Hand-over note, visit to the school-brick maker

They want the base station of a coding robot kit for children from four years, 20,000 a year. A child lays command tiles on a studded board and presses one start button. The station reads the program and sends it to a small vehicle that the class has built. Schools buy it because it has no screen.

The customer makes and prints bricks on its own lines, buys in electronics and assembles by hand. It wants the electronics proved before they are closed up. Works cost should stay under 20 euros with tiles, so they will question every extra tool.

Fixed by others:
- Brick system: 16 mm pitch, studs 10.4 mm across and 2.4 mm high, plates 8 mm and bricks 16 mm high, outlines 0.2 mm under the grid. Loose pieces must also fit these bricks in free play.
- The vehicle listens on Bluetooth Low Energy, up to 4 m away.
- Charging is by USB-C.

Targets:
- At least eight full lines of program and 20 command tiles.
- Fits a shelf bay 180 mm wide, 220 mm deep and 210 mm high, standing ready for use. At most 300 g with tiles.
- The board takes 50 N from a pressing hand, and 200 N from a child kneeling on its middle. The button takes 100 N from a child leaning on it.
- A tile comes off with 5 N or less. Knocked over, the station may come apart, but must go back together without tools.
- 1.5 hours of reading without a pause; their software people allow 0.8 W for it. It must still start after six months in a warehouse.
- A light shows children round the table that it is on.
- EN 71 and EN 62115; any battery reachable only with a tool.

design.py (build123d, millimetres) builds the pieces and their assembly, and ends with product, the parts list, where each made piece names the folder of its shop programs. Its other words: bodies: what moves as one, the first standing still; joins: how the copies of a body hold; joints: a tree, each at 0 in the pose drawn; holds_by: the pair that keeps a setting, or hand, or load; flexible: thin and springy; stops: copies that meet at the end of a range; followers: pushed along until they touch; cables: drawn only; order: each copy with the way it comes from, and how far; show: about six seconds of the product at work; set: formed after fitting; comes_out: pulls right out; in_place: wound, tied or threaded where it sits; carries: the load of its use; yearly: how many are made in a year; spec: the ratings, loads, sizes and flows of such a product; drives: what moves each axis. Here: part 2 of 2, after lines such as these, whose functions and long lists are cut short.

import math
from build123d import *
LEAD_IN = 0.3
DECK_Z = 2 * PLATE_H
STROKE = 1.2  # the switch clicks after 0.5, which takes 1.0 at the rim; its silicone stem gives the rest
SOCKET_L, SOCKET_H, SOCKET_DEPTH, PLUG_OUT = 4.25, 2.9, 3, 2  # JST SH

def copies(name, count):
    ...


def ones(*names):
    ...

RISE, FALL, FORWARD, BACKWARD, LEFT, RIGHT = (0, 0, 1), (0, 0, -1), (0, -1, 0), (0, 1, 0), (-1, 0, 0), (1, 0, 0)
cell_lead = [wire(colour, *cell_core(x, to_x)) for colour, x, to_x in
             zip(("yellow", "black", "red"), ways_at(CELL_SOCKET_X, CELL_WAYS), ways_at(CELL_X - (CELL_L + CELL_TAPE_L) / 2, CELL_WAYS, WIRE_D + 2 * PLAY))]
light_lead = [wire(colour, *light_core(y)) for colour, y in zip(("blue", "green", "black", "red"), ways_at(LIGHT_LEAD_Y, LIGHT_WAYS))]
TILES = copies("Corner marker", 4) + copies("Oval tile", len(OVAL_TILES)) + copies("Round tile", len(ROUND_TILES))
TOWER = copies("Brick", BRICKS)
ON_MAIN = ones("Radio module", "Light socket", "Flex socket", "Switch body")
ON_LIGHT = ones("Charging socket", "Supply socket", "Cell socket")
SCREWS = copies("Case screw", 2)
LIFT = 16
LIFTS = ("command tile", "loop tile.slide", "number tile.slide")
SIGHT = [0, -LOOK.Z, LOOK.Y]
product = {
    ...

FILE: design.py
    # Rails:  VBUS 5 V 0.25 A from the charging socket, through a 0.5 A resettable fuse to the BQ21040 charger (200 mA) on the light board;
    #         VBAT 3.7 V 0.4 A peak from the protected cell, by the cell lead (yellow: thermistor), a 0.5 A resettable fuse and the light lead;
    #         3.3 V 0.6 A (AP2112K) for the radio module and the LEDs, and from it 2.8 V and 1.8 V 0.15 A (MIC5365) for the camera.
    # Power:  an STM6601 switches the 3.3 V. A press switches on and resets the module; a 5 s press, even with the module hung, a cell
    #         under 3.3 V or the module's idle timer switches off. Off, as it is shipped, the head draws 6 uA.
    # Camera: 8-bit parallel port and I2C of the module, by the flex.  Button: on the main board, passed on to the module by the STM6601;
    #         a second press radios a stop.  LEDs: two green and two blue, fed by two outputs, by the light lead; a red one shows charging.
    #         There is no motor.
    "cables": cell_lead + light_lead,
    "order": [
        {"group": "lens", "steps": [{"put": ["Dome-1"]}, {"put": ["Lens window-1"], "from": BACKWARD, "travel": 20}]},
        {"group": "main board", "steps": [
            {"put": ["Main board-1"]},
            {"put": ON_MAIN[:2], "from": FALL, "travel": 10},
            {"put": ON_MAIN[2:] + ["Switch plunger-1"], "from": RISE, "travel": 10},
            {"put": ["Light plug-1"], "from": FALL, "travel": 10}]},
        {"group": "light board", "steps": [{"put": ["Light board-1"]}, {"put": ON_LIGHT, "from": RISE, "travel": 10}]},
        {"group": "chassis", "steps": [
            {"put": ["Carrier-1"]},
            {"put": ["Camera-1"], "from": FORWARD, "travel": 15},
            {"put": ["Camera flex-1"], "in_place": "threaded"},  # it comes on the camera, and goes through the bare plate's slot as that is seated
            {"put": ["Dust ring-1"], "from": SIGHT, "travel": 10},
            {"put": ["@lens"], "from": FORWARD, "travel": 20},
            {"put": ["@main board"], "from": BACKWARD, "travel": 30},  # the flex is then latched in full view, on top of the chassis
            {"put": ["@light board"], "from": BACKWARD, "travel": 30},
            {"put": ["Light plug-2"], "from": LEFT, "travel": 10},
            {"put": ["Cell pad-1"], "path": [[0, 0, 2], [0, 30, 0]]},
            {"put": ones("Cell", "Cell protection"), "path": [[0, 0, 1], [0, 30, 0]]},
            {"put": ["Cell plug-1"], "path": [[0, SOCKET_DEPTH + LEAD_IN, 0], [-10, 0, 0]]}]},
        {"group": "top", "steps": [{"put": ["Top cap-1"]}, {"put": ["Button-1"], "from": FALL, "travel": 10}]},
        {"group": "back", "steps": [{"put": ["Rear shell-1"]}, {"put": ["Cell cushion-1"], "from": FORWARD, "travel": 25}]},
        {"group": "head", "steps": [  # the front half lies on its face, and everything goes straight down into it
            {"put": ["Head shell-1"]},
            {"put": ["@chassis"], "from": BACKWARD, "travel": 30},
            {"put": ["Head base-1"], "from": BACKWARD, "travel": 35},
            {"put": ["@top"], "from": BACKWARD, "travel": 35},
            {"put": ["@back"], "from": BACKWARD, "travel": 25},
            {"put": SCREWS, "from": BACKWARD, "travel": 30}]},
        {"put": ["Board-1"]},
        {"put": copies("Foot", 4) + ["Tower link-1"], "from": FALL, "travel": 15},
        *[{"put": [copy], "from": RISE, "travel": 20} for copy in TOWER],
        {"put": ["@head"], "from": RISE, "travel": 20},
        *[{"put": [copy], "from": RISE, "travel": 15} for copy in TILES],
    ],
    "show": [
        {"move": {"tower": 10, "head": 12, **{joint: LIFT for joint in LIFTS}}, "seconds": 1},
        {"move": {"tower": 0}, "seconds": 0.5},
        {"move": {"head": 0}, "seconds": 0.5},
        *[{"move": {joint: 0}, "seconds": 0.6} for joint in LIFTS],
        {"move": {"button": STROKE}, "seconds": 0.5},
        {"light": True, "seconds": 1.2},
        {"move": {"button": 0}, "seconds": 0.5},
    ],
    "carries": [{"on": ["Board-1"], "newtons": 50}],
    "spec": {
        "size": [160, 192, 184], "grams": 230,
        "volts": 3.7, "watts": 0.8, "run_hours": 1.5,  # scanning without a pause
        "loads": [{"on": "Button-1", "newtons": 100, "way": FALL},  # a child leaning on the button
                  {"on": "Board-1", "newtons": 200, "way": FALL, "at": [0, 0, DECK_Z]}],  # or kneeling on the board
    },
}
